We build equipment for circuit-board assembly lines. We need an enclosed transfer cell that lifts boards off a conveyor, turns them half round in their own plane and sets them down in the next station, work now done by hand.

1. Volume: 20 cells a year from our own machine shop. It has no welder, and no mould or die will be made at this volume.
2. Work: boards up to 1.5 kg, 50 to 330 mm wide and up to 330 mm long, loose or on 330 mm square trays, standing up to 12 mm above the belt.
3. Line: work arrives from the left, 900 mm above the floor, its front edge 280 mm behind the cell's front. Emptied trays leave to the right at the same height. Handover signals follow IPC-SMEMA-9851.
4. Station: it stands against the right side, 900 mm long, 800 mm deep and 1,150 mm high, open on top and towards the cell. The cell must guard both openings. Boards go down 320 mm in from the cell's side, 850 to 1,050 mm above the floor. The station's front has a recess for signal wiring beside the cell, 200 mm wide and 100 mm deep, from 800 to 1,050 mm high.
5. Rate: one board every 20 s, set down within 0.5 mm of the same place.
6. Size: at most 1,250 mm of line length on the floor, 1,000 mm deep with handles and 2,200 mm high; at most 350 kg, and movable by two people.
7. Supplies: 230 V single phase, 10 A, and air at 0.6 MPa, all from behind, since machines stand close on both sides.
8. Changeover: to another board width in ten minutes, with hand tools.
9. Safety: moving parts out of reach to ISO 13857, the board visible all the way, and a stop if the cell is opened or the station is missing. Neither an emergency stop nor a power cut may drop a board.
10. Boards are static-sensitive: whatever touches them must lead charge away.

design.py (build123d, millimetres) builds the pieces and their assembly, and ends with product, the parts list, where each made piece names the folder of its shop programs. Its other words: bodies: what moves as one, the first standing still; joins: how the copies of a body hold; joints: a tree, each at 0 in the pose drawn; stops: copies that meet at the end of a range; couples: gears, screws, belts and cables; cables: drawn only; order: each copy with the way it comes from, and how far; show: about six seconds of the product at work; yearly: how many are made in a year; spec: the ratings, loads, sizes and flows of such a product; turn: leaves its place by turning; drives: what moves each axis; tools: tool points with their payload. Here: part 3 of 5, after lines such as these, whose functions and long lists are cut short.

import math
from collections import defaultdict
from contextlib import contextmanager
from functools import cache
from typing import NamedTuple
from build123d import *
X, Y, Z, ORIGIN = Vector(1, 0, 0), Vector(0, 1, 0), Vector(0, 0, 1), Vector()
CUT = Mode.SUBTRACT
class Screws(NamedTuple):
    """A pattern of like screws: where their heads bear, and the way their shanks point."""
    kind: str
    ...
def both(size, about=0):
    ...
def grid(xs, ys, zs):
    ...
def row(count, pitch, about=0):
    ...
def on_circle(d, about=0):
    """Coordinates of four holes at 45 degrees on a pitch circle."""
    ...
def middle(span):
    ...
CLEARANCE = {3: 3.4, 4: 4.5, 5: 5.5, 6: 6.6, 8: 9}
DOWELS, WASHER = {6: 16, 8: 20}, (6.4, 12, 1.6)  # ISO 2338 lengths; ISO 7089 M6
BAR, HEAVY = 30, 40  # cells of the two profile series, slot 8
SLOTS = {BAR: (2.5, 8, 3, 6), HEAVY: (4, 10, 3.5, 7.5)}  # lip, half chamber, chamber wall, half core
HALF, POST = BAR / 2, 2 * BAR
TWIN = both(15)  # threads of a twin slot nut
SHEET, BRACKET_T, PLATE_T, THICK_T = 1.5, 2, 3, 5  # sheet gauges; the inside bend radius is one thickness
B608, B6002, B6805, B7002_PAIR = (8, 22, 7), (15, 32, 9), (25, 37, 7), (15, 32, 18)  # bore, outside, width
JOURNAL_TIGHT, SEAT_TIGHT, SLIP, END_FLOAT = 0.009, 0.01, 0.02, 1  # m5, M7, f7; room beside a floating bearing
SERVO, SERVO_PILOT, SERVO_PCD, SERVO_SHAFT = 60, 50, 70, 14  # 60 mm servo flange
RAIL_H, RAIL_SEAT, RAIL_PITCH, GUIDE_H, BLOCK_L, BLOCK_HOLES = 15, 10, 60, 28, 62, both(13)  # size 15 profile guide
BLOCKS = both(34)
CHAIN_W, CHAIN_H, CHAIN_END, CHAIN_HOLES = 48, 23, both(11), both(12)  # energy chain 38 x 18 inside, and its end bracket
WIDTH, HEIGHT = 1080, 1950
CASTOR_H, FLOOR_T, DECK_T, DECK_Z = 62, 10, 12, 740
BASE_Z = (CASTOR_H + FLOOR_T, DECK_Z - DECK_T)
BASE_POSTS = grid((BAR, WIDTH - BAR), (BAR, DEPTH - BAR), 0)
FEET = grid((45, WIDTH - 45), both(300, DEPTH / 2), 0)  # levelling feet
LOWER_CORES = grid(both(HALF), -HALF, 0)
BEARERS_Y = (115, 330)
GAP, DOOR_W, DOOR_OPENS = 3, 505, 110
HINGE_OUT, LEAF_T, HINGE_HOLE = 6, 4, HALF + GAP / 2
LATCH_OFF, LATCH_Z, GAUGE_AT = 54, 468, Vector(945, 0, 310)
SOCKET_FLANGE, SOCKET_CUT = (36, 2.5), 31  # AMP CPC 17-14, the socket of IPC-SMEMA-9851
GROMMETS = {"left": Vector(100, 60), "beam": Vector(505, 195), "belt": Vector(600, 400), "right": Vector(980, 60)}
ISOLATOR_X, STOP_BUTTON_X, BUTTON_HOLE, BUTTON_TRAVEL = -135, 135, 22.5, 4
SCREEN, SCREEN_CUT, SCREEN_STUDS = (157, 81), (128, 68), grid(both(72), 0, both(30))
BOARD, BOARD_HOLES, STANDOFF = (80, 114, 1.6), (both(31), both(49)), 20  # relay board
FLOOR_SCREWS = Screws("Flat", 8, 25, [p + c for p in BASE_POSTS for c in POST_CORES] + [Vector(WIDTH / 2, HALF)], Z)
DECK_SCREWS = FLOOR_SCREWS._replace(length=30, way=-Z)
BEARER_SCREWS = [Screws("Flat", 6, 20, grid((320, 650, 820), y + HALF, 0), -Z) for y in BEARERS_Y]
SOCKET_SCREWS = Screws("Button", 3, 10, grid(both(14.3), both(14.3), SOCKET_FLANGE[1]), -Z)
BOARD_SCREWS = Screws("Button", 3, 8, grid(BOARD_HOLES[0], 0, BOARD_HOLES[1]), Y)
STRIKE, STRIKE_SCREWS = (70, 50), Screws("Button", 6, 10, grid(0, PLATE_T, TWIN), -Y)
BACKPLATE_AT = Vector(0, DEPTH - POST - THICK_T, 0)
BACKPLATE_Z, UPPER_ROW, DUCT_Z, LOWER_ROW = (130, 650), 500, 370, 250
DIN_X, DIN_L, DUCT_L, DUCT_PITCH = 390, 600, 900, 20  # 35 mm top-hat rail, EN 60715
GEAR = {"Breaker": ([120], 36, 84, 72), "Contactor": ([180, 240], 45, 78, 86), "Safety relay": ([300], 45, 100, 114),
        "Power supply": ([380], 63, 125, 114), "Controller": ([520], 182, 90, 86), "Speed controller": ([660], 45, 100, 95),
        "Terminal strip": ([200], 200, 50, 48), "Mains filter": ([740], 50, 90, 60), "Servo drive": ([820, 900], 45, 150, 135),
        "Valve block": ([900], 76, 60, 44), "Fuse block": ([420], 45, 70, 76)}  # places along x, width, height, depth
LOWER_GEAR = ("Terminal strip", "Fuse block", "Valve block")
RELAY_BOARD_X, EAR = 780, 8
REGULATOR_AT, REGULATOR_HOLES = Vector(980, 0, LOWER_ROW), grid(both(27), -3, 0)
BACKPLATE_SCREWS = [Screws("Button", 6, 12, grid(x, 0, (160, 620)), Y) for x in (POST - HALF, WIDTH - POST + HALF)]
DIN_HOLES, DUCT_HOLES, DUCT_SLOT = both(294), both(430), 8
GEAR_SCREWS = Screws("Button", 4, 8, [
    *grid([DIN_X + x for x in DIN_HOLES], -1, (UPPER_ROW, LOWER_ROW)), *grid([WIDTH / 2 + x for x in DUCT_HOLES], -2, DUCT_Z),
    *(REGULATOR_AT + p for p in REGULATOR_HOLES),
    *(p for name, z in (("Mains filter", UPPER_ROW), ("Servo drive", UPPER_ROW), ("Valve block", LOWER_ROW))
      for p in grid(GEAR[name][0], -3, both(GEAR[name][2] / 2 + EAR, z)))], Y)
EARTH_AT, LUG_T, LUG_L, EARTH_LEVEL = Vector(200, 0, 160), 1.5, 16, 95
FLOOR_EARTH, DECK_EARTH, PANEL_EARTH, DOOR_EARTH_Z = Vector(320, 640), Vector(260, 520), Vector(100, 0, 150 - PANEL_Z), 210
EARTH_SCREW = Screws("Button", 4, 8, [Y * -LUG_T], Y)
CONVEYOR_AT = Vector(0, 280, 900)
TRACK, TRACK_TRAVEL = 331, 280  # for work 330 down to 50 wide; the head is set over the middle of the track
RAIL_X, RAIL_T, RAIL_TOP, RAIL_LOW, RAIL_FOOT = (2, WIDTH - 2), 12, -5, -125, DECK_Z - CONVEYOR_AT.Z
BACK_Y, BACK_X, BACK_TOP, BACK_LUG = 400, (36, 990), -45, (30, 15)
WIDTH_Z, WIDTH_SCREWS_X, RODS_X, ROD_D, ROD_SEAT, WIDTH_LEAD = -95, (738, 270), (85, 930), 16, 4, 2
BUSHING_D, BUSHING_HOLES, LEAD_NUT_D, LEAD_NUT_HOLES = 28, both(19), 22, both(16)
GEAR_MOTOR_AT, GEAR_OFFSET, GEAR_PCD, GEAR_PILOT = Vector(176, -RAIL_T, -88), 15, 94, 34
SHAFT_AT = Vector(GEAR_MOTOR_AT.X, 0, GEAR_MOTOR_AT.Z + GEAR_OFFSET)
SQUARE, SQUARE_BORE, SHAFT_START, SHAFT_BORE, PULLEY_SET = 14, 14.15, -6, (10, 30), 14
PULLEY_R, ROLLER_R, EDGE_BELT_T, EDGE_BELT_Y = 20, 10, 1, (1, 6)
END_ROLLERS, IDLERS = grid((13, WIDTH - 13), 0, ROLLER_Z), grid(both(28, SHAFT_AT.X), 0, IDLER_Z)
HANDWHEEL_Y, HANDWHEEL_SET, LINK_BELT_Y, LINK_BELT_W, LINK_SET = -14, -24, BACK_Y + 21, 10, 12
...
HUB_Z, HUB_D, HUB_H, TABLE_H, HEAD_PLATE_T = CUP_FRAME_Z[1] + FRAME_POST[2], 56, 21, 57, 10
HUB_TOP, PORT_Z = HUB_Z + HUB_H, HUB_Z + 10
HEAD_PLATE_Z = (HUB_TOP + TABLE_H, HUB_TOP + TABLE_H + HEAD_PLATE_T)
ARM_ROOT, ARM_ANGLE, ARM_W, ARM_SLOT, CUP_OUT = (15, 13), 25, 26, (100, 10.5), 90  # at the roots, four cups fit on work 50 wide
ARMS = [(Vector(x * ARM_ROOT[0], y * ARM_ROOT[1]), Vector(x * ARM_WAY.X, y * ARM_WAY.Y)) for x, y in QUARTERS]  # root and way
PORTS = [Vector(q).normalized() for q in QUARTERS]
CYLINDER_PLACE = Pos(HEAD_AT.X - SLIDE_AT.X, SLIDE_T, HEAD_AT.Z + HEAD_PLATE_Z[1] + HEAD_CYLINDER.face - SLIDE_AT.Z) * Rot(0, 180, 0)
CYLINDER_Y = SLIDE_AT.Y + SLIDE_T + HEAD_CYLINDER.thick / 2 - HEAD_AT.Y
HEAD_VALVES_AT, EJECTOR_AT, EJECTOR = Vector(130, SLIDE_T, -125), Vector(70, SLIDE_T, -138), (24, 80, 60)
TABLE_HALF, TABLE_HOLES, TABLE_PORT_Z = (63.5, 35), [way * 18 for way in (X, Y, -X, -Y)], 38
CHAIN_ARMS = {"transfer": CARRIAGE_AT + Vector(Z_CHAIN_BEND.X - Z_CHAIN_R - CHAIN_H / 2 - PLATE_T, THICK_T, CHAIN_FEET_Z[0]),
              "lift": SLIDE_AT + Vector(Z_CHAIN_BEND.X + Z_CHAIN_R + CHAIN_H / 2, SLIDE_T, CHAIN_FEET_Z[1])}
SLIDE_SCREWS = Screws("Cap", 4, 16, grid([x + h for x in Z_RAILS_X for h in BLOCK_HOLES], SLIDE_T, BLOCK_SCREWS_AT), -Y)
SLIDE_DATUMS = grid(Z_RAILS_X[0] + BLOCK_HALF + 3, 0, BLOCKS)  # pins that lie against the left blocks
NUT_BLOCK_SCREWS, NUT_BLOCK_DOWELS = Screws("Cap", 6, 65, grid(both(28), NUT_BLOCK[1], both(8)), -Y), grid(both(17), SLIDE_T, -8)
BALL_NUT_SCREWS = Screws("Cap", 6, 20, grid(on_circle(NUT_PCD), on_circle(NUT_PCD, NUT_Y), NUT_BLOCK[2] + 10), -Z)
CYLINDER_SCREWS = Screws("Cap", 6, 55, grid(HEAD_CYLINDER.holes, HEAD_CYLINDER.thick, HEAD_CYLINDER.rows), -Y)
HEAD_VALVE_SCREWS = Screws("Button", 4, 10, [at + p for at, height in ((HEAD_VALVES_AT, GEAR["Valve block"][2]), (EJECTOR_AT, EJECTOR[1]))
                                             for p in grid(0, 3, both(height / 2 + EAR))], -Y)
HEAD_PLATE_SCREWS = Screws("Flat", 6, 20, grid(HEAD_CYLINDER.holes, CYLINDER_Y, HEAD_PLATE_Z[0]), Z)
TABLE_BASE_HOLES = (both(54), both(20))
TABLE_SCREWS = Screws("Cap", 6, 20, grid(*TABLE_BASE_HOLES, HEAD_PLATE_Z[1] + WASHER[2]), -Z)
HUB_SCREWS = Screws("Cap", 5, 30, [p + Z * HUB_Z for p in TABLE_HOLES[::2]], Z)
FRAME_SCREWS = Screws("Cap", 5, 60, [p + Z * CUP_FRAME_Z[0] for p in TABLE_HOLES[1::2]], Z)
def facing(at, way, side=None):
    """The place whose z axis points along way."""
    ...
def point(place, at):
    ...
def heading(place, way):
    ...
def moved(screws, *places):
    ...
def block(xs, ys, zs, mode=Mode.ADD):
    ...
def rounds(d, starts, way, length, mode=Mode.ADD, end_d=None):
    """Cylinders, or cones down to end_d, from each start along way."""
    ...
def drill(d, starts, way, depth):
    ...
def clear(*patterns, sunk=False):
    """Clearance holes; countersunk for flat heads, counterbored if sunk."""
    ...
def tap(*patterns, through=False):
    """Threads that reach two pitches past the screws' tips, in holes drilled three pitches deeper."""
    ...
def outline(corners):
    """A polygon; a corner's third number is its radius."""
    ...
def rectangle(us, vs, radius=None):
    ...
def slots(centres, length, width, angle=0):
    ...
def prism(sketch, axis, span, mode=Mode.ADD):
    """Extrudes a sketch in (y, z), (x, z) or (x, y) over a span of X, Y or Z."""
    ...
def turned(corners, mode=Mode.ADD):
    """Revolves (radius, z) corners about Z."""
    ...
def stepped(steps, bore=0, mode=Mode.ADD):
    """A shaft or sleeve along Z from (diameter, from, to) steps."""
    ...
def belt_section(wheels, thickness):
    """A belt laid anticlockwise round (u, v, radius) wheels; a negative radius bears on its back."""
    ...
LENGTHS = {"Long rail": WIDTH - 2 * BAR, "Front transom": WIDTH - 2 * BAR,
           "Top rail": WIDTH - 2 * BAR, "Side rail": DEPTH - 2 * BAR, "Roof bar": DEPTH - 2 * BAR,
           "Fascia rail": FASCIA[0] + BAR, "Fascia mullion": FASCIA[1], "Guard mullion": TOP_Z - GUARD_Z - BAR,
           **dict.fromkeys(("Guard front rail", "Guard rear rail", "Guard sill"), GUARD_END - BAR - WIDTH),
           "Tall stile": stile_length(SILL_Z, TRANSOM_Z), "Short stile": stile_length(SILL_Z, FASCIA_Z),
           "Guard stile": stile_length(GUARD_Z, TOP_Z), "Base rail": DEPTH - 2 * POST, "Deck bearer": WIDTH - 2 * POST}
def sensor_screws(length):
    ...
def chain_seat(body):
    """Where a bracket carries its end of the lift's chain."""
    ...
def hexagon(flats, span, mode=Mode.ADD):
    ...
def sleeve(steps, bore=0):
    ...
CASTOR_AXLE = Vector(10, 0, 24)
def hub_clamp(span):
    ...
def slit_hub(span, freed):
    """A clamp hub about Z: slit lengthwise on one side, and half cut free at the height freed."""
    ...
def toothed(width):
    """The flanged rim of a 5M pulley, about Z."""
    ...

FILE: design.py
def make_ball_screw():
    foot, shoulder, end = FOOT_BLOCK_Z[1], HEAD_BLOCK_Z[1] + THRUST_TOP - B7002_PAIR[2], HEAD_BLOCK_Z[1] + COUPLING_Z
    return sleeve([(15, foot - B6002[2], foot), (20, foot, shoulder), (15, shoulder, end), (12, end, end + 15)])


def make_ball_nut():
    with BuildPart() as part:
        stepped([(NUT_D, -42, 0), (58, 0, 10)], 20.04)
        block(both(30), both(22), (-42, 10), Mode.INTERSECT)
        drill(CLEARANCE[6], grid(on_circle(NUT_PCD), on_circle(NUT_PCD), 0), Z, 10)  # flange to DIN 69051
    return part.part


def make_locknut():
    with BuildPart() as part:
        stepped([(20, 0, 1), (25, 1, 8)], 15)
        block(both(11), both(11), (0, 8), Mode.INTERSECT)
    return part.part


def make_coupling():
    lower, upper = COUPLING_HUBS
    with BuildPart() as part:
        stepped([(34, 0, 16), (30, 16, 18), (34, 18, upper[1])], 12)
        drill(SERVO_SHAFT, Z * 16, Z, 18)
        slit_hub(lower, lower[1] + 0.5)
        slit_hub(upper, upper[0] - 0.5)
    return part.part


def make_cylinder_body(c):
    axis = Y * (c.thick / 2)
    with BuildPart() as part:
        prism(rectangle(both(c.width / 2), (0, c.thick), 2), Z, (-c.length, 0))
        drill(c.rod + 0.04, grid(c.rods, axis.Y, 0), -Z, c.length)
        drill(c.bore // 2 + 0.04, axis, -Z, c.length - 10)
        drill(c.bore, axis + Z * (6 - c.length), Z, c.stroke + 8)
        drill(CLEARANCE[c.screw], grid(c.holes, 0, c.rows), Y, c.thick)
    return part.part


def make_cylinder_slide(c):
    axis, under = Y * (c.thick / 2), 5
    with BuildPart() as part:
        prism(rectangle(both(c.width / 2 - 1), (2, c.thick - 2), 2), Z, (under, c.face))
        rounds(c.rod, grid(c.rods, axis.Y, under), -Z, c.length + under - 2)
        rounds(c.bore // 2, axis + Z * under, -Z, c.length - under)
        rounds(c.bore - 0.04, axis + Z * (6 - c.length), Z, 8)
        drill(c.screw, grid(c.holes, axis.Y, c.face), -Z, c.face - under)
    return part.part


def make_rotary_body():
    """A side port leads the vacuum into its hollow middle; two outside shock absorbers meet the table's lug."""
    with BuildPart() as part:
        prism(rectangle(both(TABLE_HALF[0]), both(TABLE_HALF[1]), 3), Z, (10.5, TABLE_H))
        block((36, 56), both(50), (-3, 10.5))
        rounds(10, grid(6, both(42), 4), X, 60)
        stepped([(35.04, 10.5, 19.9), (45.04, 19.9, 30.1), (14, 30.1, 33), (4, 33, TABLE_PORT_Z + 3)], mode=CUT)
        drill(3, Z * TABLE_PORT_Z, X, TABLE_HALF[0])
        drill(6, grid(*TABLE_BASE_HOLES, TABLE_H), -Z, 13)
    return part.part


def make_rotary_table():
    with BuildPart() as part:
        stepped([(67, 0, 10), (35, 10, 20), (45, 20, 30)], 14)
        block(both(6), (30, 48), (0, 9))
        drill(5, TABLE_HOLES, Z, 10)
    return part.part


def make_suction_cup():
    with BuildPart() as part:
        turned([(9, 0), (10, 0), (5, 5), (5, 12), (3, 12), (3, 4)])
    return part.part


def make_cup_stem():
    with BuildPart() as part:
        stepped([(6, 6, 12), (9, 12, 15), (6, 15, 27), (10, 27, 46), (8.5, 46, STEM_PORT_Z + 6)])
        hexagon(14, (27, CUP_FRAME_Z[0]))
        drill(2.5, ORIGIN, Z, STEM_PORT_Z + 2)
        drill(2, Z * STEM_PORT_Z, -X, 5)
    return part.part


def make_push_fitting():
    return sleeve([(5, -4, 0), (10, 0, 12)], 2.5)


def make_gear_motor():
    with BuildPart() as part:
        prism(rectangle(both(40), both(40), 6), Z, (-50, 0))
        turned([(0, -127), (22, -127), (22, -123), (38, -123, 5), (38, -50), (0, -50)])
        with Locations((0, GEAR_OFFSET)):
            rounds(GEAR_PILOT - SLIP, ORIGIN, Z, 3)
            drill(10.04, Z * 3, -Z, 13)
            drill(20.04, Z * -9.9, -Z, 10.2)
        drill(CLEARANCE[5], grid(on_circle(GEAR_PCD), on_circle(GEAR_PCD), 0), -Z, 50)
    return part.part


def make_gear_motor_shaft():
    with BuildPart() as part:
        stepped([(20, -20, -10), (10, -10, 32)])
        block((4, 6), both(5), (10, 32), CUT)
    return part.part


def make_roller_stud(length, wide=7):
    with BuildPart() as part:
        stepped([(6, -length, 0), (11, 0, 0.6), (8, 0.6, wide + 0.1), (11, wide + 0.1, wide + 2)])
        hexagon(4, (wide - 1, wide + 2), CUT)
    return part.part

def make_roller(wide=7):
    return sleeve([(2 * ROLLER_R, 0.7, wide - 0.8), (2 * ROLLER_R + 1.5, wide - 0.8, wide)], 8.04)


def make_edge_belt():
    wheels = [(END_ROLLERS[0], ROLLER_R), (IDLERS[0], -ROLLER_R), (SHAFT_AT, PULLEY_R), (IDLERS[1], -ROLLER_R), (END_ROLLERS[1], ROLLER_R)]
    with BuildPart() as part:
        prism(belt_section([(p.X, p.Z, r) for p, r in wheels], EDGE_BELT_T), Y, EDGE_BELT_Y)
    return part.part


def make_bearing_spacer():
    return sleeve([(12, HANDWHEEL_Y, -B608[2])], B608[0] + 0.1)


def make_width_screw():
    """Its journals slip into their bearings: the front ring is caught between shoulder and spacer, the rear end floats."""
    journal, shoulder = B608[0] - SLIP / 2, BACK_Y - END_FLOAT
    with BuildPart() as part:
        stepped([(journal, -40, 0), (12, 0, shoulder), (journal, shoulder, BACK_Y + 40)])  # thread left plain
        block((3.5, 5), both(4), (-40, -16), CUT)
        block((3.5, 5), both(4), (BACK_Y + 24, BACK_Y + 40), CUT)
    return part.part


def make_width_nut():
    with BuildPart() as part:
        stepped([(LEAD_NUT_D, -24, 0), (44, 0, 6)], 12.04)
        drill(CLEARANCE[4], grid(LEAD_NUT_HOLES, 0, 0), Z, 6)
    return part.part


def make_guide_rod():
    with BuildPart() as part:
        stepped([(ROD_D - 0.02, -ROD_SEAT, BACK_Y + ROD_SEAT)])
        drill(8, Z * -ROD_SEAT, Z, 20)
        drill(8, Z * (BACK_Y + ROD_SEAT), -Z, 20)
    return part.part


def make_ball_bushing():
    with BuildPart() as part:
        stepped([(BUSHING_D - 0.02, -38, 32)])
        prism(rectangle(both(25), both(17), 12), Z, (0, 6))
        drill(ROD_D + 0.01, Z * -38, Z, 70)
        drill(CLEARANCE[4], grid(BUSHING_HOLES, 0, 0), Z, 6)
    return part.part


def make_handwheel():
    with BuildPart() as part:
        turned([(4, HANDWHEEL_Y), (13, HANDWHEEL_Y), (13, -34), (42, -40, 5), (42, -58, 7), (30, -58, 2), (26, -50), (0, -50), (0, -42), (4, -42)])
        drill(4, Z * HANDWHEEL_SET, X, 14)
    return part.part


def make_shaft_collar():
    with BuildPart() as part:
        stepped([(26, -30, -18), (40, -18, HANDWHEEL_Y)], 8)
        drill(4, Z * HANDWHEEL_SET, X, 14)
    return part.part


def make_link_pulley():
    with BuildPart() as part:
        toothed(LINK_BELT_W)
        rounds(26, Z * 7, Z, 10)
        drill(8, Z * -7, Z, 24)
        drill(4, Z * LINK_SET, X, 14)
    return part.part


# ================================================================ bought: controls, and the work
def make_sensor():
    return sleeve([(15, -14, 0), (12, 0, 12)])


def make_panel_device(shape):
    """The legend plate and 22 mm neck of the isolator or the stop button."""
    with BuildPart() as part:
        if shape == "square":
            prism(rectangle(both(36), both(36), 9), Z, (0, 9))
        else:
            stepped([(62, 0, 2), (32, 2, 9)])
        rounds(22, ORIGIN, -Z, 17)
        drill(12, Z * 9, -Z, 12)
    return part.part


def make_isolator_knob():
    with BuildPart() as part:
        stepped([(11.96, -2.9, 9.1), (58, 9.1, 16)])
        prism(rectangle(both(7), both(28), 5), Z, (16, 36))
    return part.part


def make_stop_button():
    with BuildPart() as part:
        turned([(0, BUTTON_TRAVEL - 2), (5.98, BUTTON_TRAVEL - 2), (5.98, 9 + BUTTON_TRAVEL), (12, 9 + BUTTON_TRAVEL),
                (12, 20), (20, 20), (20, 33, 7), (0, 33)])
    return part.part


def make_contact_block():
    with BuildPart() as part:
        prism(rectangle(both(23), both(23), 3), Z, (-52, -11))
        drill(22, Z * -11, -Z, 6)
    return part.part


def make_touch_panel():
    with BuildPart() as part:
        prism(rectangle(both(SCREEN[0] / 2), both(SCREEN[1] / 2), 4), Y, (-PLATE_T - 6, -PLATE_T))
        block(both(SCREEN_CUT[0] / 2 - 1), (-PLATE_T, 30), both(SCREEN_CUT[1] / 2 - 1))
        rounds(4, [s - Y * PLATE_T for s in SCREEN_STUDS], Y, 10)
        block(both(61), (-PLATE_T - 6, -PLATE_T - 4), both(25), CUT)
    return part.part


def make_touch_screen():
    with BuildPart() as part:
        block(both(61), (-PLATE_T - 5.5, -PLATE_T - 4), both(25))
    return part.part


def make_gauge():
    with BuildPart() as part:
        stepped([(20, -20, 0), (46, 0, 12)])
        drill(32, Z * 12, -Z, 3)
    return part.part


def make_gauge_dial():
    with BuildPart() as part:
        stepped([(32, 9, 10), (5, 10, 11.5)])
        block(both(0.6), (0, 14), (10, 11))
    return part.part


def make_mains_gland():
    return sleeve([(20, -10, 0), (26, 0, 8), (22, 8, 24)], 8)


def make_small_gland():
    with BuildPart() as part:
        turned([(3, -8), (6, -8), (6, 5.5), (8.4, 5.5), (8.4, 16), (6, 22), (3, 22)])
        hexagon(15, (0, 3.5))
        drill(6, ORIGIN, Z, 4)
    return part.part


def make_air_inlet():
    return sleeve([(20, -20, 0), (26, 0, 6), (16, 6, 14)], 6)


def make_line_socket():
    """The nose has the coupling thread 15/16-20."""
    side, thick = SOCKET_FLANGE
    with BuildPart() as part:
        stepped([(26, -18, 0), (23.8, 0, 14)])
        prism(rectangle(both(side / 2), both(side / 2), 3), Z, (0, thick))
        drill(20, Z * 14, -Z, 11)
        clear(SOCKET_SCREWS)
    return part.part


def make_stop_link_socket():
    with BuildPart() as part:
        stepped([(12, -18, 0), (18, 0, 4), (15, 4, 12)])
        drill(11, Z * 12, -Z, 8)
    return part.part


def make_motor_plug():
    d, length = MOTOR_PLUG
    return sleeve([(d - 4, 0, 10), (d, 10, length - 10), (d - 4, length - 10, length)])


def make_regulator():
    """The air passes from +X to -X; the knob stands up and the bowl hangs down."""
    with BuildPart() as part:
        block(both(33), (-3, 0), both(12))
        block(both(20), (-45, -3), both(20))
        rounds(30, Vector(0, -25, 20), Z, 45)
        rounds(36, Vector(0, -25, -20), -Z, 75)
        drill(CLEARANCE[4], REGULATOR_HOLES, Y, 3)
    return part.part


def make_din_rail():
    with BuildPart() as part:
        half = [(0, 13.5), (-6.5, 13.5), (-6.5, 17.5), (-7.5, 17.5), (-7.5, 12.5), (-1, 12.5)]
        prism(outline(half + [(y, -z) for y, z in half[::-1]]), X, both(DIN_L / 2 + 2))
        drill(CLEARANCE[4], grid(DIN_HOLES, 0, 0), -Y, 1)
    return part.part


def make_rail_device(name):
    """A device that clips onto the mounting rail."""
    _, width, height, depth = GEAR[name]
    half = [(-7.5, 17.5), (-6.5, 17.5), (-6.5, 17), (-4, 17.5), (-4, height / 2), (-0.75 * depth, height / 2), (-0.75 * depth, 0.28 * height), (-depth, 0.28 * height)]
    with BuildPart() as part:
        prism(outline(half + [(y, -z) for y, z in half[::-1]]), X, both(width / 2))
        with Locations(*grid(row(width // 15, 14), -0.75 * depth, both(0.39 * height))):
            Box(6, 8, 6, mode=CUT)  # terminal screws
    return part.part


def make_plate_device(width, height, depth):
    """A device that is screwed down by two ears."""
    with BuildPart() as part:
        block(both(width / 2), (-depth, 0), both(height / 2))
        block(both(12), (-3, 0), both(height / 2 + 2 * EAR))
        drill(CLEARANCE[4], grid(0, 0, both(height / 2 + EAR)), -Y, 3)
        with Locations(*grid(row(width // 18, 15), -depth, 0)):
            Box(1.5, 8, height, mode=CUT)
    return part.part


def make_wiring_duct():
    with BuildPart() as part:
        block(both(DUCT_L / 2), (-60, 0), both(20))
        block(both(DUCT_L / 2), (-60, -2), both(18), CUT)
        with Locations(*grid(row(DUCT_L // DUCT_PITCH, DUCT_PITCH), -34, 0)):
            Box(10, 52, 40, mode=CUT)
        prism(slots([(x, 0) for x in DUCT_HOLES], DUCT_SLOT, CLEARANCE[4]), Y, (-2, 0), CUT)
    return part.part


def make_duct_lid():
    with BuildPart() as part:
        block(both(DUCT_L / 2), (-62, -56), both(21.5))
        block(both(DUCT_L / 2), (-60, -56), both(20), CUT)
    return part.part


def make_junction_box():
    with BuildPart() as part:
        prism(rectangle(BOX_X, BOX_Z, 5), Y, (-BOX_DEEP, 0))
        block((BOX_X[0] + 3, BOX_X[1] - 8), (3 - BOX_DEEP, -12), (BOX_Z[0] + 3, BOX_Z[1] - 3), CUT)
        drill(4, BOX_SCREWS.seats, -Y, 12)
        tap(moved(CHAIN_FLANGE_SCREWS, Pos(CHAIN_FLANGE_AT)), through=True)
    return part.part


def make_cable_anchor():
    """A chain's end bracket, which grips the lines; the chain leaves along +X."""
    with BuildPart() as part:
        block(CHAIN_END, both(CHAIN_W / 2), (0, CHAIN_H))
        block(CHAIN_END, both(sum(TRUNK_D) / 2), both(4, CHAIN_H / 2), CUT)
        drill(4, grid(0, CHAIN_HOLES, 0), Z, CHAIN_H / 2)
    return part.part


def make_chain_flange():
    with BuildPart() as part:
        prism(rectangle(both(CHAIN_W / 2), both(21), 3), X, (0, 4))
        block((4, 10), both(CHAIN_W / 2), both(CHAIN_H / 2))
        block((0, 10), both(sum(TRUNK_D) / 2), both(4), CUT)
        clear(CHAIN_FLANGE_SCREWS)
    return part.part


def make_board_tray():
    with BuildPart() as part:
        prism(rectangle(both(TRAY[0] / 2), both(TRAY[1] / 2), 6), Z, (0, TRAY[2]))
        block(both(PCB[0] / 2 + 5), both(PCB[1] / 2 + 3), (TRAY[2] - TRAY_NEST, TRAY[2]), CUT)
    return part.part


def make_work_board():
    with BuildPart() as part:
        block(both(PCB[0] / 2), both(PCB[1] / 2), (-PCB[2], 0))
    return part.part


# ================================================================ how it goes together
# Set screws, roller studs and all screws on the beam, carriage and head go in with thread locker.
# The chamber's right side and the guard's underside are open: the neighbouring station closes them, and the docking switch proves it.
PLACES, BODIES, JOINS, ORDER, SLOT_FEEDS, EARTHS = defaultdict(list), defaultdict(list, frame=[]), [], [], {}, {}
benches = [ORDER]


def copy(piece, place, body="frame"):
    PLACES[piece].append(place if isinstance(place, Location) else Pos(place))
    name = f"{piece}-{len(PLACES[piece])}"
    BODIES[body].append(name)
    return name


def step(names, way, travel):
    benches[-1].append({"put": names, "in_place": way} if isinstance(way, str) else {"put": names, "from": way, "travel": travel})
    return names


def by_way_of(*moves):
    """The last step's pieces come round a corner: further moves, from their place outward."""
    last = benches[-1][-1]
    last["path"] = [last.pop("from") * last.pop("travel"), *moves]


def put(piece, places, way, travel=60, body="frame"):
    """Copies of one piece that come in from one side."""
    return step([copy(piece, p, body) for p in (places if isinstance(places, list) else [places])], way, travel)


def unit(way, travel, *parts):
    """The parts of one bought unit, each as (piece, place, body)."""
    return step([copy(*part) for part in parts], way, travel)


@contextmanager
def bench(name, way, travel):
    """What is built aside, and then comes in as one."""
    benches.append([])
    yield
    steps = benches.pop()
    ORDER.append({"group": name, "steps": steps})
    step(["@" + name], way, travel)


def screw_in(screws, at=Location(), body="frame"):
    s = moved(screws, at)
    return put(f"{s.kind} screw M{s.d}x{s.length}", [facing(p, -s.way) for p in s.seats], -s.way, s.length + 35, body)


def dowel(d, seats, way, at, body="frame", proud=None):
    """Dowel pins that are driven in against way, until half a pin, or proud, stands out of the joint's face."""
    return put(f"Dowel {d}x{DOWELS[d]}", [at * facing(p + way * ((proud or DOWELS[d] / 2) - DOWELS[d]), way) for p in seats], way, 30, body)


def press(names, host):
    JOINS.extend([name, host, "press"] for name in names)


def member(piece, start, way, come, travel, side=None, ends=(0, 1), cores=(ORIGIN,), feed=None, body="frame"):
    """A profile, the slot nuts that slide into it, and the connector screws in its ends."""
    place = facing(start, way, side or (X if abs(way.Z) == 1 else Z.cross(way)))
    name, = put(piece, place, come, travel, body)
    SLOT_FEEDS[name] = (way, body, step([], feed or (Z if way == Z else -way), 1250))
    for end in ends:
        screw_in(connectors(cores, end * LENGTHS[piece], -Z if end else Z), place, body)
    return name


def connectors(cores, z, way):
    """Button screws whose heads slide into the mating profile's slot and are tightened through it."""
    return Screws("Button", 8, 20, [c + Z * z - way * SLOTS[BAR][0] for c in cores], way)


def bolt_to(host, screws, grip, at=Location(), twin=False, cell=BAR):
    """Screws through grip of material into nuts in the host's slot."""
    along, body, feed = SLOT_FEEDS[host]
    s = moved(screws, at)
    centres = [(a + b) / 2 for a, b in zip(s.seats[::2], s.seats[1::2])] if twin else s.seats
    feed += [copy("Twin slot nut" if twin else "Slot nut", facing(c + s.way * (grip + SLOTS[cell][0]), -s.way, along), body) for c in centres]
    screw_in(s, body=body)


def bearing(size, place, way, housing, outer_body, inner_body):
    """Without a housing to be pressed into, the outer ring floats."""
    outer, inner = unit(way, 40, (f"Bearing {size} outer", place, outer_body), (f"Bearing {size} inner", place, inner_body))
    if housing:
        press([outer], housing)
    return inner


def through_panel(pieces, at, out, thickness, d, side=None, body="frame", moving=None):
    """A device whose neck passes through a panel from outside, and its nut; its second piece may move."""
    names = unit(out, 50, *((piece, facing(at, out, side), on) for piece, on in zip(pieces, (body, moving or body))))
    put(f"Nut M{d}", facing(at - out * thickness, -out), -out, 30, body)
    return names


def sensor(piece, place, thickness, body="frame"):
    way = heading(place, Z)
    put(piece, place, -way, 15, body)
    put("Nut M12", place * Pos(0, 0, thickness), way, 12, body)


def lug(name, at, inward, along, body="frame"):
    place = facing(at, along, along.cross(inward))
    put("Earth lug", place, inward, 30, body)
    EARTHS[name] = point(place, (0, -2.5, LUG_L))
    return place


def earth(name, at, inward, along, body="frame", sheet=False):
    """An earth lug on a screw of its own: tapped into plate, or through sheet with a nut."""
    if sheet:
        screw_in(EARTH_SCREW._replace(seats=[at - inward * SHEET], way=inward), body=body)
    place = lug(name, at, inward, along, body)
    if sheet:
        put("Nut M4", facing(at + inward * LUG_T, inward), inward, 30, body)
    else:
        screw_in(EARTH_SCREW, place, body)


def glaze(opening, centre, out, come, travel, body="frame"):
    place = facing(centre, out, Z.cross(out))
    pane_name, = put(f"{opening} pane", place, come, travel, body)
    return f"{opening} gasket", place, body, pane_name


def seal(*panes):
    for gasket, place, body, pane_name in panes:
        put(gasket, place, "threaded", body=body)  # strip from the roll, fed into the slots round the pane; drawn as one frame


def hang(name, foot, along, out, heights, post, stile=None):
    """Hinges between a post and a door; a sheet door has nuts in place of a stile."""
    leaves = []
    for z in heights:
        place = facing(foot + Z * z, out.cross(along), along)
        leaves.append(unit(out, 40, ("Hinge frame leaf", place), ("Hinge door leaf", place, name)))
        on_frame, on_door = (Screws("Button", 6, 12, grid(x, -LEAF_T, TWIN), Y) for x in both(HINGE_HOLE))
        bolt_to(post, on_frame, LEAF_T, place, twin=True)
        if stile:
            bolt_to(stile, on_door, LEAF_T, place, twin=True)
        else:
            screw_in(on_door, place, name)
            put("Nut M6", [place * facing(s + Y * (LEAF_T + SHEET), Y) for s in on_door.seats], -out, 65, name)
            by_way_of(Z * -20, along * -150)
    # A hand swings each door; a shut glazed door is held by its switch's magnet, a cabinet door by its latch
    return {"name": name, "type": "hinge", "on": "frame", "moves": name, "at": foot + out * HINGE_OUT + Z * heights[0],
            "axis": along.cross(out), "range": [0, DOOR_OPENS], "holds_by": "hand"}, [leaves[0][1], post]


JOINTS, STOPS, COUPLES, DRIVES, HOSTS = [], [], [], [], {}


def joint(name, kind, on, at, axis, span=None, **words):
    JOINTS.append({"name": name, "type": kind, "on": on, "moves": name, "at": at, "axis": axis, **({"range": span} if span else {}), **words})


def drive(name, by, rated, peak, speed, brake=False):
    DRIVES.append({"joint": name, "by": by, "rated": rated, "peak": peak, "speed": speed, "brake": brake})


def build_base():
    put("Floor plate", Z * CASTOR_H, Z)
    earth("floor", FLOOR_EARTH + Z * BASE_Z[0], Z, -X)
    HOSTS["base posts"] = [member("Base post", p + Z * BASE_Z[0], Z, Z, 60, ends=()) for p in BASE_POSTS]
    mullion = member("Base mullion", Vector(WIDTH / 2, HALF, BASE_Z[0]), Z, Z, 60, ends=())
    screw_in(FLOOR_SCREWS, Pos(Z * CASTOR_H))
    for p in BASE_POSTS:
        place = Pos(p) * Rot(0, 0, 180 * (p.X > BAR))
        unit(-Z, 40, ("Castor fork", place), ("Castor wheel", place * facing(CASTOR_AXLE, Y)))  # they swivel and roll once the feet are up
    put("Foot nut", [facing(p + Z * CASTOR_H, -Z) for p in FEET], -Z, 40)
    put("Levelling foot", FEET, -Z, 70)
    put("Foot nut", [p + Z * BASE_Z[0] for p in FEET], Z, 40)
    strike = Pos(WIDTH / 2, BAR, LATCH_Z)
    put("Strike plate", strike, Y)
    bolt_to(mullion, STRIKE_SCREWS, PLATE_T, strike, twin=True)
    build_backplate()
    level = BASE_Z[1] - BAR
    with bench("deck frame", Z, 100):
        bearers = [member("Deck bearer", Vector(POST, y, level), X, Z, 80, cores=LOWER_CORES) for y in BEARERS_Y]
        for x in (BAR, WIDTH - BAR):
            member("Base rail", Vector(x, POST, level), Y, Y, 340, cores=LOWER_CORES)
    with bench("deck", Z, 60):  # on trestles, where a straight driver reaches its underside
        deck, = put("Deck", Z * DECK_Z, Z)
        earth("deck", DECK_EARTH + Z * BASE_Z[1], -Z, Y)
        with bench("front rail", Z, 200):
            build_front_rail()
        screw_in(RAIL_FOOT_SCREWS, Pos(CONVEYOR_AT))
        with bench("main column", Z, 60):
            main = member("Main column", BEAM_AT + Vector(MAIN_COLUMN_X, COLUMN_Y, COLUMN_FOOT), Z, Z, 60, ends=())
            press(dowel(8, COLUMN_DOWELS[0], -Z, Pos(BEAM_AT)), main)
        HOSTS["columns"] = [main, member("Side column", BEAM_AT + Vector(SIDE_COLUMN_X, COLUMN_Y, COLUMN_FOOT), Z, Z, 60, ends=())]
        screw_in(COLUMN_FOOT_SCREWS, Pos(BEAM_AT))
    screw_in(DECK_SCREWS, Pos(Z * DECK_Z))
    for host, screws in zip(bearers, BEARER_SCREWS):
        bolt_to(host, screws, DECK_T, Pos(Z * DECK_Z))
    press(put("Grommet", [p + Z * DECK_Z for p in GROMMETS.values()], Z), deck)


def gear_at(name, k=0):
    return BACKPLATE_AT + Vector(GEAR[name][0][k], 0, LOWER_ROW if name in LOWER_GEAR else UPPER_ROW)


def build_backplate():
    at, board = Pos(BACKPLATE_AT), BACKPLATE_AT + Vector(RELAY_BOARD_X, 0, LOWER_ROW)
    screwed = ("Mains filter", "Servo drive", "Valve block")
    with bench("electrics", Z, 650):
        put("Backplate", at, -Y)
        upper, lower = put("Mounting rail", [at * Pos(DIN_X, 0, z) for z in (UPPER_ROW, LOWER_ROW)], -Y)
        put("Wiring duct", at * Pos(WIDTH / 2, 0, DUCT_Z), -Y)
        for name in screwed:
            put(name, [gear_at(name, k) for k in range(len(GEAR[name][0]))], -Y)
        put("Regulator", at * Pos(REGULATOR_AT), -Y)
        screw_in(GEAR_SCREWS, at)
        earth("backplate", BACKPLATE_AT + EARTH_AT, -Y, Z)
        for name in (n for n in GEAR if n not in screwed):
            for device in put(name, [gear_at(name, k) for k in range(len(GEAR[name][0]))], -Y):
                JOINS.append([device, lower if name in LOWER_GEAR else upper, "snap"])
        put("Stud spacer", [facing(board + p, -Y) for p in grid(BOARD_HOLES[0], 0, BOARD_HOLES[1])], -Y)
        put("Relay board", facing(board - Y * STANDOFF, -Y, X), -Y)
        screw_in(BOARD_SCREWS, Pos(board - Y * (STANDOFF + BOARD[2])))
        put("Duct lid", at * Pos(WIDTH / 2, 0, DUCT_Z), -Y)
    for host, screws in zip(HOSTS["base posts"][1::2], BACKPLATE_SCREWS):
        bolt_to(host, screws, THICK_T, at)


def roller(name, pieces, at, inward, body, slotted):
    """A roller whose stud is screwed into a rail, or clamped in a slot by a nut."""
    _, wheel = unit(inward, 40, *((piece, facing(at, inward), on) for piece, on in zip(pieces, (body, name))))
    if slotted:
        put("Washer M6", facing(at - inward * RAIL_T, -inward), -inward, 30, body)
        put("Nut M6", facing(at - inward * (RAIL_T + WASHER[2]), -inward, X), -inward, 30, body)
    joint(name, "hinge", body, at + inward * middle(EDGE_BELT_Y), Y)
    return wheel


def dress_rail(at, inward, body, pulley_body):
    """Pulley, rollers, bed, belt and guide cap of one conveyor rail."""
    fittings = at if inward == Y else at * OPPOSITE
    pulley, = put("Belt pulley", at * facing(SHAFT_AT, inward, Z), inward, 40, pulley_body)
    rollers = []
    for k, p in enumerate(END_ROLLERS + IDLERS):
        name, idler = f"{'front' if inward == Y else 'rear'} roller {k + 1}", k >= len(END_ROLLERS)
        wheel = roller(name, ("Tension stud" if idler else "Roller stud", "Roller"), point(at, p), inward, body, idler)
        rollers.append({"follows": name, "drive": pulley_body, "between": [wheel, pulley], "crossed": idler})
    put("Belt bed", fittings, inward, 40, body)
    screw_in(BED_SCREWS, fittings, body)
    belt, = put("Edge belt", at * Pos(0, 0 if inward == Y else -sum(EDGE_BELT_Y), 0), "wound", body=body)
    put("Guide cap", fittings, Z, 40, body)
    screw_in(GUIDE_SCREWS, fittings, body)
    COUPLES.extend({**couple, "belt": belt} for couple in rollers)
    return pulley


def build_stop(name, finger, raised, way):
    place = Pos(CONVEYOR_AT) * STOP_PLACES[name]
    parts = unit(heading(place, Y), 50, ("Stop cylinder", place), ("Stop slide", place * Pos(0, 0, raised), name))
    screw_in(STOP_SCREWS, place)
    top = point(place, (0, STOP_CYLINDER.thick / 2, STOP_CYLINDER.face + raised))
    put(finger, top, way, 80, name)
    screw_in(FINGER_SCREWS, Pos(top), name)
    joint(name, "slide", "frame", top, Z, [-raised, STOP_STROKE - raised])
    drive(name, parts, 42, 56, 200)  # 12 mm bore at 0.5 MPa


SPINDLES = dict(zip(("handwheel", "second screw"), grid(WIDTH_SCREWS_X, 0, WIDTH_Z)))


def build_front_rail():
    at = Pos(CONVEYOR_AT)
    joint("conveyor", "hinge", "frame", CONVEYOR_AT + SHAFT_AT, Y)
    fixed, = put("Fixed rail", at, Z)
    press(dowel(6, RAIL_DOWELS, -Z, at), fixed)
    motor = unit(-Y, 60, ("Gear motor", at * facing(GEAR_MOTOR_AT, Y, -X)),
                 ("Gear motor shaft", at * facing(SHAFT_AT - Y * RAIL_T, Y, Z), "conveyor"))
    screw_in(GEAR_MOTOR_SCREWS, at)
    dress_rail(at, Y, "frame", "conveyor")
    build_stop("entry stop", "Entry finger", STOP_STROKE, Z)
    build_stop("station stop", "Station finger", 0, Y)
    for name, p in SPINDLES.items():
        bearing(608, at * facing(p, -Y), Y, fixed, "frame", name)
    screw_in(RING_SCREWS, at)
    for k, place in enumerate((at * p for p in TRAY_BRACKETS), 1):
        with bench(f"tray sensor {k}", Y, 60):
            put("Sensor bracket", place, Y)
            sensor("Tray sensor", Pos(point(place, (SENSOR_SHIFT, SENSOR_OUT, SENSOR_REACH + BRACKET_T / 2)) - Z * (BRACKET_T / 2)), BRACKET_T)
        screw_in(sensor_screws(12), place)
    put("Guide rod", [at * facing(p, Y) for p in grid(RODS_X, 0, WIDTH_Z)], Y)
    screw_in(ROD_SCREWS[0], at)
    drive("conveyor", motor, 2, 2.4, 575)  # 25 W through 15:1


def build_conveyor():
    at, rear, back = (Pos(CONVEYOR_AT + Y * y) for y in (0, TRACK, BACK_Y))
    joint("width", "slide", "frame", point(rear, SPINDLES["handwheel"]), Y, [-TRACK_TRAVEL, 0])
    joint("rear pulley", "hinge", "width", point(rear, SHAFT_AT), Y)
    with bench("rear rail", Y, 150):
        moving, = put("Moving rail", rear, Y, 60, "width")
        ring = bearing(6805, rear * facing(SHAFT_AT, Y), -Y, moving, "width", "rear pulley")
        pulley = dress_rail(rear, -Y, "width", "rear pulley")
        JOINS.append([pulley, ring, "glue"])  # retaining compound, so that only one ring is pressed
        put("Ball bushing", [rear * facing(p, Y, X) for p in grid(RODS_X, RAIL_T, WIDTH_Z)], Y, 60, "width")
    screws = [unit(Y, 460, ("Width screw", at * facing(p, Y, Z), name), ("Width nut", rear * facing(p + Y * RAIL_T, Y, X), "width"))
              for name, p in SPINDLES.items()]
    screw_in(FLANGE_SCREWS, rear, "width")
    with bench("conveyor back", Y, 80):
        plate, = put("Conveyor back", back, Y)
        for name, p in SPINDLES.items():
            bearing(608, back * facing(p, Y), -Y, plate, "frame", name)
    screw_in(ROD_SCREWS[1], at)
    screw_in(BACK_FOOT_SCREWS, at)
    with bench("square shaft", Y, 440):
        shaft, = put("Square shaft", at * facing(SHAFT_AT, Y, Z), Y, 60, "conveyor")
        press([bearing(608, back * facing(SHAFT_AT, Y), Y, None, "frame", "conveyor")], shaft)
    screw_in(Screws("Set", 5, 10, [SHAFT_AT + Vector(0, PULLEY_SET, 14)], -Z), at, "conveyor")
    with bench("link drive", Y, 50):  # both pulleys slide on with the belt round them
        links = [put("Link pulley", at * facing(p + Y * LINK_BELT_Y, Y, Z), Y, 50, name)[0] for name, p in SPINDLES.items()]
        link_belt, = put("Link belt", at * Pos(0, LINK_BELT_Y, 0), "wound")
    for (name, p), grip in zip(SPINDLES.items(), ("Handwheel", "Shaft collar")):
        put("Bearing spacer", at * facing(p, Y), -Y, 50, name)
        put(grip, at * facing(p, Y, Z), -Y, 50, name)
        screw_in(Screws("Set", 4, 8, [p + q for q in grid(0, (HANDWHEEL_SET, LINK_BELT_Y + LINK_SET), 11.5)], -Z), at, name)
    idler = roller("link idler", ("Link stud", "Link idler"), point(back, LINK_IDLER + Y * RAIL_T), Y, "frame", slotted=True)
    joint("handwheel", "hinge", "frame", CONVEYOR_AT + SPINDLES["handwheel"], Y, [0, TRACK_TRAVEL * 360 / WIDTH_LEAD])
    joint("second screw", "hinge", "frame", CONVEYOR_AT + SPINDLES["second screw"], Y)
    COUPLES.extend([{"follows": "width", "drive": "handwheel", "ratio": -WIDTH_LEAD / 360, "between": screws[0][::-1], "unit": True},
                    {"follows": "second screw", "drive": "handwheel", "between": links[::-1], "belt": link_belt},
                    {"follows": "link idler", "drive": "handwheel", "between": [idler, links[0]], "belt": link_belt, "crossed": True}])
    COUPLES.insert(0, {"follows": "rear pulley", "drive": "conveyor", "ratio": 1, "between": [pulley, shaft]})

def build_beam():
    at = Pos(BEAM_AT)
    main = HOSTS["columns"][0]
    press(dowel(8, COLUMN_DOWELS[1], Z, at), main)
    put("Brace plate", at * Pos(BRACE_FOOT), Y)
    bolt_to(main, BRACE_COLUMN_SCREWS, THICK_T, at, True, HEAVY)
    brace = member("Brace", BEAM_AT + on_brace(0, 0, COLUMN_Y), BRACE_WAY, X, 100, BRACE_ACROSS, ends=(), feed=BRACE_WAY)
    bolt_to(brace, BRACE_LOW_SCREWS, THICK_T, at, True, HEAVY)
    with bench("beam", Z, 120):
        put("Beam plate", at, Y)
        put("Shelf", at, -Y)
        put("Column cap", at, -Y)
        screw_in(SHELF_SCREWS, at)
        put("Rib", [at * p for p in RIB_PLACES], -Y, 100)
        for screws in RIB_SCREWS:
            screw_in(moved(screws, *RIB_PLACES), at)
    screw_in(COLUMN_TOP_SCREWS, at)
    bolt_to(brace, BRACE_TOP_SCREWS, BEAM_T, at, True, HEAVY)
    track = member("Beam profile", BEAM_AT + Vector(TRACK_X[0], HEAVY / 2, 0), X, Y, 60, ends=())
    bolt_to(track, TRACK_SCREWS, BEAM_T, at, cell=HEAVY)
    put("Nut strip", [at * Pos(middle(TRACK_X), HEAVY - SLOTS[HEAVY][0], z) for z in X_RAILS_Z], X, 780)
    put("Transfer rail", [at * Pos(middle(TRACK_X), RAIL_BED, z) for z in X_RAILS_Z], Y)
    screw_in(X_RAIL_SCREWS, at)
    put("Guide block", [CARRIAGE_AT + p for p in grid(X_BLOCKS, -CARRIAGE_T - GUIDE_H, X_RAILS_Z)], X, 620, "transfer")
    guards = [Pos(x, HEAVY, 0) for x in NIP_GUARDS_X]
    put("Nip guard", [at * p for p in guards], Y)
    bolt_to(track, moved(NIP_SCREW, *guards), NIP_GUARD[1][1], at, cell=HEAVY)
    for x, shift in zip(TRANSFER_SENSORS_X, (-SENSOR_SHIFT / 2, 0, 0, SENSOR_SHIFT / 2)):
        place = at * facing((x - shift, HEAVY / 2, -1.5 * HEAVY), Y, X)
        put("Sensor bracket", place, Y)
        bolt_to(track, sensor_screws(12), BRACKET_T, place, True, HEAVY)
        sensor("Proximity switch", place * Pos(shift, SENSOR_OUT, SENSOR_REACH), BRACKET_T)
    put("Drive cheek", [at * p for p in CHEEK_PLACES], Y, 100)
    screw_in(moved(CHEEK_SCREWS, *CHEEK_PLACES), at)
    face = BEAM_AT + Y * GEARBOX_Y
    gearbox, motor_place, wheel = facing(face, Y, X), facing(face + Y * GEARBOX_L, -Y, -X), facing(BEAM_AT + Y * BELT_Y, Y, X)
    with bench("transfer drive", Y, 80):
        put("Drive plate", at, Y)
        with bench("gearbox", Y, 80):  # the pulley passes through the pilot bore
            _, output, sun = unit(Y, 60, ("Gearbox case", gearbox), ("Gearbox output", gearbox, "drive pulley"), ("Gearbox input", gearbox, "transfer rotor"))
            put("Parallel key", gearbox, -X, 40, "drive pulley")
            pulley, = put("Transfer pulley", wheel, -Y, 50, "drive pulley")
            screw_in(hub_clamp(PULLEY_HUB), wheel, "drive pulley")
        screw_in(GEARBOX_SCREWS, at)
        motor = unit(Y, 50, ("Transfer motor", motor_place), ("Transfer rotor", motor_place, "transfer rotor"))
        screw_in(SERVO_SCREWS, motor_place)
    JOINS.extend([[sun, motor[1], "clamp"], [pulley, output, "clamp"]])
    screw_in(moved(DRIVE_PLATE_SCREWS, *CHEEK_PLACES), at)
    put("Idler block", at * Pos(IDLER_X, 0, 0), Y, 90)
    screw_in(IDLER_BLOCK_SCREWS, at)
    screw_in(JACK_SCREWS, at)
    put("Jack nut", [at * facing(p, X, Z) for p in grid(IDLER_X + IDLER_BLOCK[0], HEAVY / 2, X_RAILS_Z)], X, 30)
    _, idler = unit(Y, 60, ("Idler sleeve", Pos(IDLER_X, 0, 0) * wheel), ("Transfer idler", Pos(IDLER_X, 0, 0) * wheel, "idler pulley"))
    screw_in(IDLER_SCREW, at)
    for x, way, end in zip((CHEEK_X[1], IDLER_X - IDLER_BLOCK[0]), (X, -X), TRANSFER):
        seats = [at * facing(p, way, Z) for p in grid(x, ABSORBER_Y, ABSORBERS_Z)]
        STOPS.append({"joint": "transfer", "at": end, "between": ["Carriage plate-1", put("Shock absorber", seats, way, 60)[0]]})
        put("Nut M10", seats, way, 30)
    belt, = put("Transfer belt", at * Pos(0, BELT_Y, 0), "wound")
    joint("transfer", "slide", "frame", CARRIAGE_AT, X, TRANSFER)
    for name, p in (("drive pulley", wheel.position), ("idler pulley", wheel.position + X * IDLER_X), ("transfer rotor", motor_place.position)):
        joint(name, "hinge", "frame", p, Y)
    COUPLES.extend([
        {"follows": "drive pulley", "drive": "transfer", "ratio": 360 / (BELT_PITCH * BELT_TEETH), "between": [pulley, "Belt jaw-1"], "belt": belt},
        {"follows": "idler pulley", "drive": "drive pulley", "between": [idler, pulley], "belt": belt},
        {"follows": "transfer rotor", "drive": "drive pulley", "ratio": 5, "between": [sun, output], "unit": True}])
    drive("transfer", motor, 190, 570, 500)  # 0.64 N m through 5:1 on a 31.8 mm pulley


def build_trough():
    at, brackets = Pos(BEAM_AT), [Pos(x, 0, 0) for x in TROUGH_BRACKETS_X]
    with bench("trough", Z, 80):
        put("Cable trough", at, Z)
        put("Trough bracket", [at * p for p in brackets], -Z)
        screws = moved(TROUGH_SCREWS, *brackets)
        screw_in(screws, at)
        put("Nut M4", [at * facing(s - Z * (SHEET + BRACKET_T), -Z) for s in screws.seats], -Z)
        put("Cable anchor", at * Pos(ANCHOR_AT), Z)
        screw_in(ANCHOR_SCREWS, at * Pos(ANCHOR_AT))
    screw_in(moved(TROUGH_BRACKET_SCREWS, *brackets), at)


def build_lift():
    at, slide, stand = Pos(CARRIAGE_AT), Pos(SLIDE_AT), Pos(CARRIAGE_AT + STAND_AT)
    spindle = CARRIAGE_AT + Y * SCREW_Y
    put("Belt jaw", at, Y, 60, "transfer")
    put("Belt clamp", at, Y, 60, "transfer")
    screw_in(BELT_CLAMP_SCREWS, at, "transfer")
    # The blocks slide aside to free the clamp's screws. For a belt change, unscrew the jaw and slide the whole carriage aside.
    benches[-1][-1]["aside"] = {name: X * 200 for name in BODIES["transfer"] if name.startswith("Guide block")}
    with bench("carriage", Y, 80):
        carriage, = put("Carriage plate", at, Y, 60, "transfer")
        press(dowel(6, RAIL_DATUMS, Y, at, "transfer", DATUM_PROUD), carriage)
        with bench("foot block", Y, 60):
            foot_block, = put("Foot block", at, Y, 60, "transfer")
            press(dowel(6, END_BLOCK_DOWELS[0], -Y, at, "transfer"), foot_block)
        screw_in(END_BLOCK_SCREWS[0], at, "transfer")
    screw_in(CARRIAGE_SCREWS, at, "transfer")
    screw_in(JAW_SCREWS, at, "transfer")
    put("Lift rail", [at * Pos(x, 0, Z_RAIL_Z) * Rot(0, 90, 0) for x in Z_RAILS_X], Y, 60, "transfer")
    screw_in(Z_RAIL_SCREWS, at, "transfer")
    put("Guide block", [at * Pos(p + Z * SLIDE_Z) * Rot(0, 90, 0) for p in grid(Z_RAILS_X, 0, BLOCKS)], Z, 200, "lift")
    plate, = put("Lift slide", slide, Y, 60, "lift")
    press(dowel(6, SLIDE_DATUMS, Y, slide, "lift"), plate)
    screw_in(SLIDE_SCREWS, slide, "lift")
    with bench("nut block", Y, 60):
        nut_block, = put("Nut block", slide, Y, 60, "lift")
        press(dowel(6, NUT_BLOCK_DOWELS, -Y, slide, "lift"), nut_block)
    screw_in(NUT_BLOCK_SCREWS, slide, "lift")
    low_buffer, = put("Buffer", at * Pos(0, GUIDE_H + SLIDE_T / 2, FOOT_BLOCK_Z[1]), Z, 60, "transfer")
    low_ring = bearing(6002, facing(spindle + Z * FOOT_BLOCK_Z[1], -Z), Z, None, "transfer", "lift screw")
    ball_screw = unit(Z, 520, ("Ball screw", facing(spindle, Z, Y), "lift screw"), ("Ball nut", slide * Pos(0, NUT_Y, NUT_BLOCK[2]), "lift"))
    screw_in(BALL_NUT_SCREWS, slide, "lift")
    by_way_of(Z * 100)
    with bench("thrust block", Z, 80):
        thrust_block, = put("Thrust block", at, Z, 60, "transfer")
        high_buffer, = put("Buffer", at * facing((0, GUIDE_H + SLIDE_T / 2, HEAD_BLOCK_Z[0]), -Z), -Z, 30, "transfer")
    screw_in(END_BLOCK_SCREWS[1], at, "transfer")  # snug until the dowels are driven in through the carriage
    press(dowel(6, END_BLOCK_DOWELS[1], -Y, at, "transfer"), thrust_block)
    press([low_ring], ball_screw[0])
    pair, hubs = stand * facing(Z * THRUST_TOP, -Z), stand * Pos(Z * COUPLING_Z)
    unit(Z, 60, ("Thrust bearing outer", pair, "transfer"), ("Thrust bearing inner", pair, "lift screw"))
    put("Locknut", stand * Pos(Z * THRUST_TOP), Z, 50, "lift screw")
    put("Bearing retainer", stand, Z, 50, "transfer")
    screw_in(RETAINER_SCREWS, stand, "transfer")
    coupling, = put("Coupling", hubs, Z, 70, "lift screw")
    screw_in(hub_clamp(COUPLING_HUBS[0]), hubs, "lift screw")
    put("Motor stand", stand, Z, 50, "transfer")
    screw_in(STAND_SCREWS, stand, "transfer")
    motor = unit(Z, 60, ("Lift motor", stand * LIFT_MOTOR_PLACE, "transfer"), ("Lift rotor", stand * LIFT_MOTOR_PLACE, "lift screw"))
    screw_in(SERVO_SCREWS, stand * LIFT_MOTOR_PLACE, "transfer")
    screw_in(hub_clamp(COUPLING_HUBS[1]), hubs, "lift screw")
    JOINS.extend([coupling, shaft, "clamp"] for shaft in (ball_screw[0], motor[1]))
    hood, = put("Motor hood", stand, Z, 150, "transfer")
    JOINS.append([*put("Motor plug", stand * facing(MOTOR_PLUG_AT, X), -Y, 40, "transfer"), hood, "snap"])
    for screws in MOTOR_HOOD_SCREWS:
        screw_in(screws, stand, "transfer")
    with bench("lift cover", Y, 130):
        put("Lift cover", at, Y, 60, "transfer")
        for z in LIFT_SENSORS_Z:
            sensor("Proximity switch", at * facing((0, END_BLOCK_Y + SHEET, z), -Y), SHEET, "transfer")
    for screws in LIFT_COVER_SCREWS:
        screw_in(screws, at, "transfer")
    put("Box bracket", at, Y, 130, "transfer")
    screw_in(BOX_BRACKET_SCREWS, at, "transfer")
    put("Junction box", at, -Y, 60, "transfer")
    screw_in(BOX_SCREWS, at, "transfer")
    put("Chain flange", at * Pos(CHAIN_FLANGE_AT), X, 40, "transfer")
    screw_in(CHAIN_FLANGE_SCREWS, at * Pos(CHAIN_FLANGE_AT), "transfer")
    for (body, foot), inward in zip(CHAIN_ARMS.items(), (X, -X)):
        arm = facing(foot, X, Y)
        end = HOSTS[f"{body} chain end"] = facing(point(arm, chain_seat(body)) + (X + inward) * (PLATE_T / 2), inward, -Z)
        put("Chain bracket", arm, Y, 60, body)
        screw_in(CHAIN_FOOT_SCREWS, arm, body)
        put("Lift chain end", end, inward, 40, body)
        screw_in(ANCHOR_SCREWS, end * Pos(0, 0, SHEET - PLATE_T), body)
        if body == "transfer":
            put("Nut M4", [facing(p - Y * (PLATE_T + THICK_T), -Y, X) for p in moved(CHAIN_FOOT_SCREWS, arm).seats], -Y, 20, body)
    joint("lift", "slide", "transfer", SLIDE_AT, Z, [-LIFT_STROKE, 0])
    joint("lift screw", "hinge", "transfer", stand.position, Z)
    STOPS.extend({"joint": "lift", "at": end, "between": [plate, buffer]} for end, buffer in ((-LIFT_STROKE, low_buffer), (0, high_buffer)))
    COUPLES.append({"follows": "lift screw", "drive": "lift", "ratio": -360 / LIFT_LEAD, "between": ball_screw, "unit": True})
    drive("lift", motor, 715, 2100, 250, brake=True)  # 1.27 N m on a 10 mm lead


def build_head():
    at, slide = Pos(HEAD_AT), Pos(SLIDE_AT)
    put("Head valves", slide * Pos(HEAD_VALVES_AT) * ABOUT_TURN, Y, 60, "lift")
    put("Vacuum ejector", slide * Pos(EJECTOR_AT) * ABOUT_TURN, Y, 60, "lift")
    screw_in(HEAD_VALVE_SCREWS, slide, "lift")
    cylinder = unit(Y, 60, ("Head cylinder", slide * CYLINDER_PLACE, "lift"), ("Head slide", slide * CYLINDER_PLACE, "head"))
    screw_in(CYLINDER_SCREWS, slide * CYLINDER_PLACE, "lift")
    plate, = put("Head plate", at, -Z, 40, "head")
    screw_in(HEAD_PLATE_SCREWS, at, "head")
    rotary = unit(-Z, 40, ("Rotary body", at * Pos(Z * HUB_TOP), "centring"), ("Rotary table", at * Pos(Z * HUB_TOP), "turn"))
    put("Washer M6", [at * facing(p, -Z) for p in TABLE_SCREWS.seats], Z, 30, "centring")
    clamps = screw_in(TABLE_SCREWS, at, "centring")
    with bench("vacuum hub", -Z, 40):
        put("Vacuum hub", at, Z, 40, "turn")
        for way, p in [(Z, Z * HUB_TOP), *((way, way * (HUB_D / 2) + Z * PORT_Z) for way in PORTS)]:
            put("Swivel fitting" if way == Z else "Push fitting", at * facing(p, way), way, 20, "turn")
    screw_in(HUB_SCREWS, at, "turn")
    with bench("cup frame", -Z, 40):
        put("Cup frame", at, -Z, 40, "turn")
        for root, way in ARMS:
            place = at * facing(root + way * CUP_OUT, Z, way)
            unit(-Z, 40, ("Cup stem", place, "turn"), ("Suction cup", place, "turn"))
            put("Nut M10", place * Pos(Z * CUP_FRAME_Z[1]), Z, 40, "turn")
        put("Frame post", at * facing(Z * CUP_FRAME_Z[1], Z, Y), Z, 40, "turn")
    screw_in(FRAME_SCREWS, at, "turn")
    joint("head", "slide", "lift", HEAD_AT + Vector(0, CYLINDER_Y, HEAD_PLATE_Z[1]), Z, [-HEAD_CYLINDER.stroke, 0])
    # Set by hand with the track. Work under 170 wide, or whose corners would swing more than 45 past the fixed rail's inner face,
    # is turned at the placing point over the neighbouring station, where frame and work clear the column and the brace.
    joint("centring", "slide", "head", HEAD_AT + Z * HEAD_PLATE_Z[0], Y, [-HEAD_SHIFT, 0], holds_by=[rotary[0], plate])
    STOPS.extend({"joint": "centring", "at": end, "between": [screw, plate]} for end, screw in zip((-HEAD_SHIFT, 0), clamps))
    joint("turn", "hinge", "centring", HEAD_AT + Z * (HUB_TOP + 20), Z, [0, 180])
    drive("head", cylinder, 189, 245, 200)  # 25 mm bore at 0.5 MPa
    drive("turn", rotary, 2.7, 2.7, 180)  # at 0.5 MPa; the full load ends a turn with 0.6 J
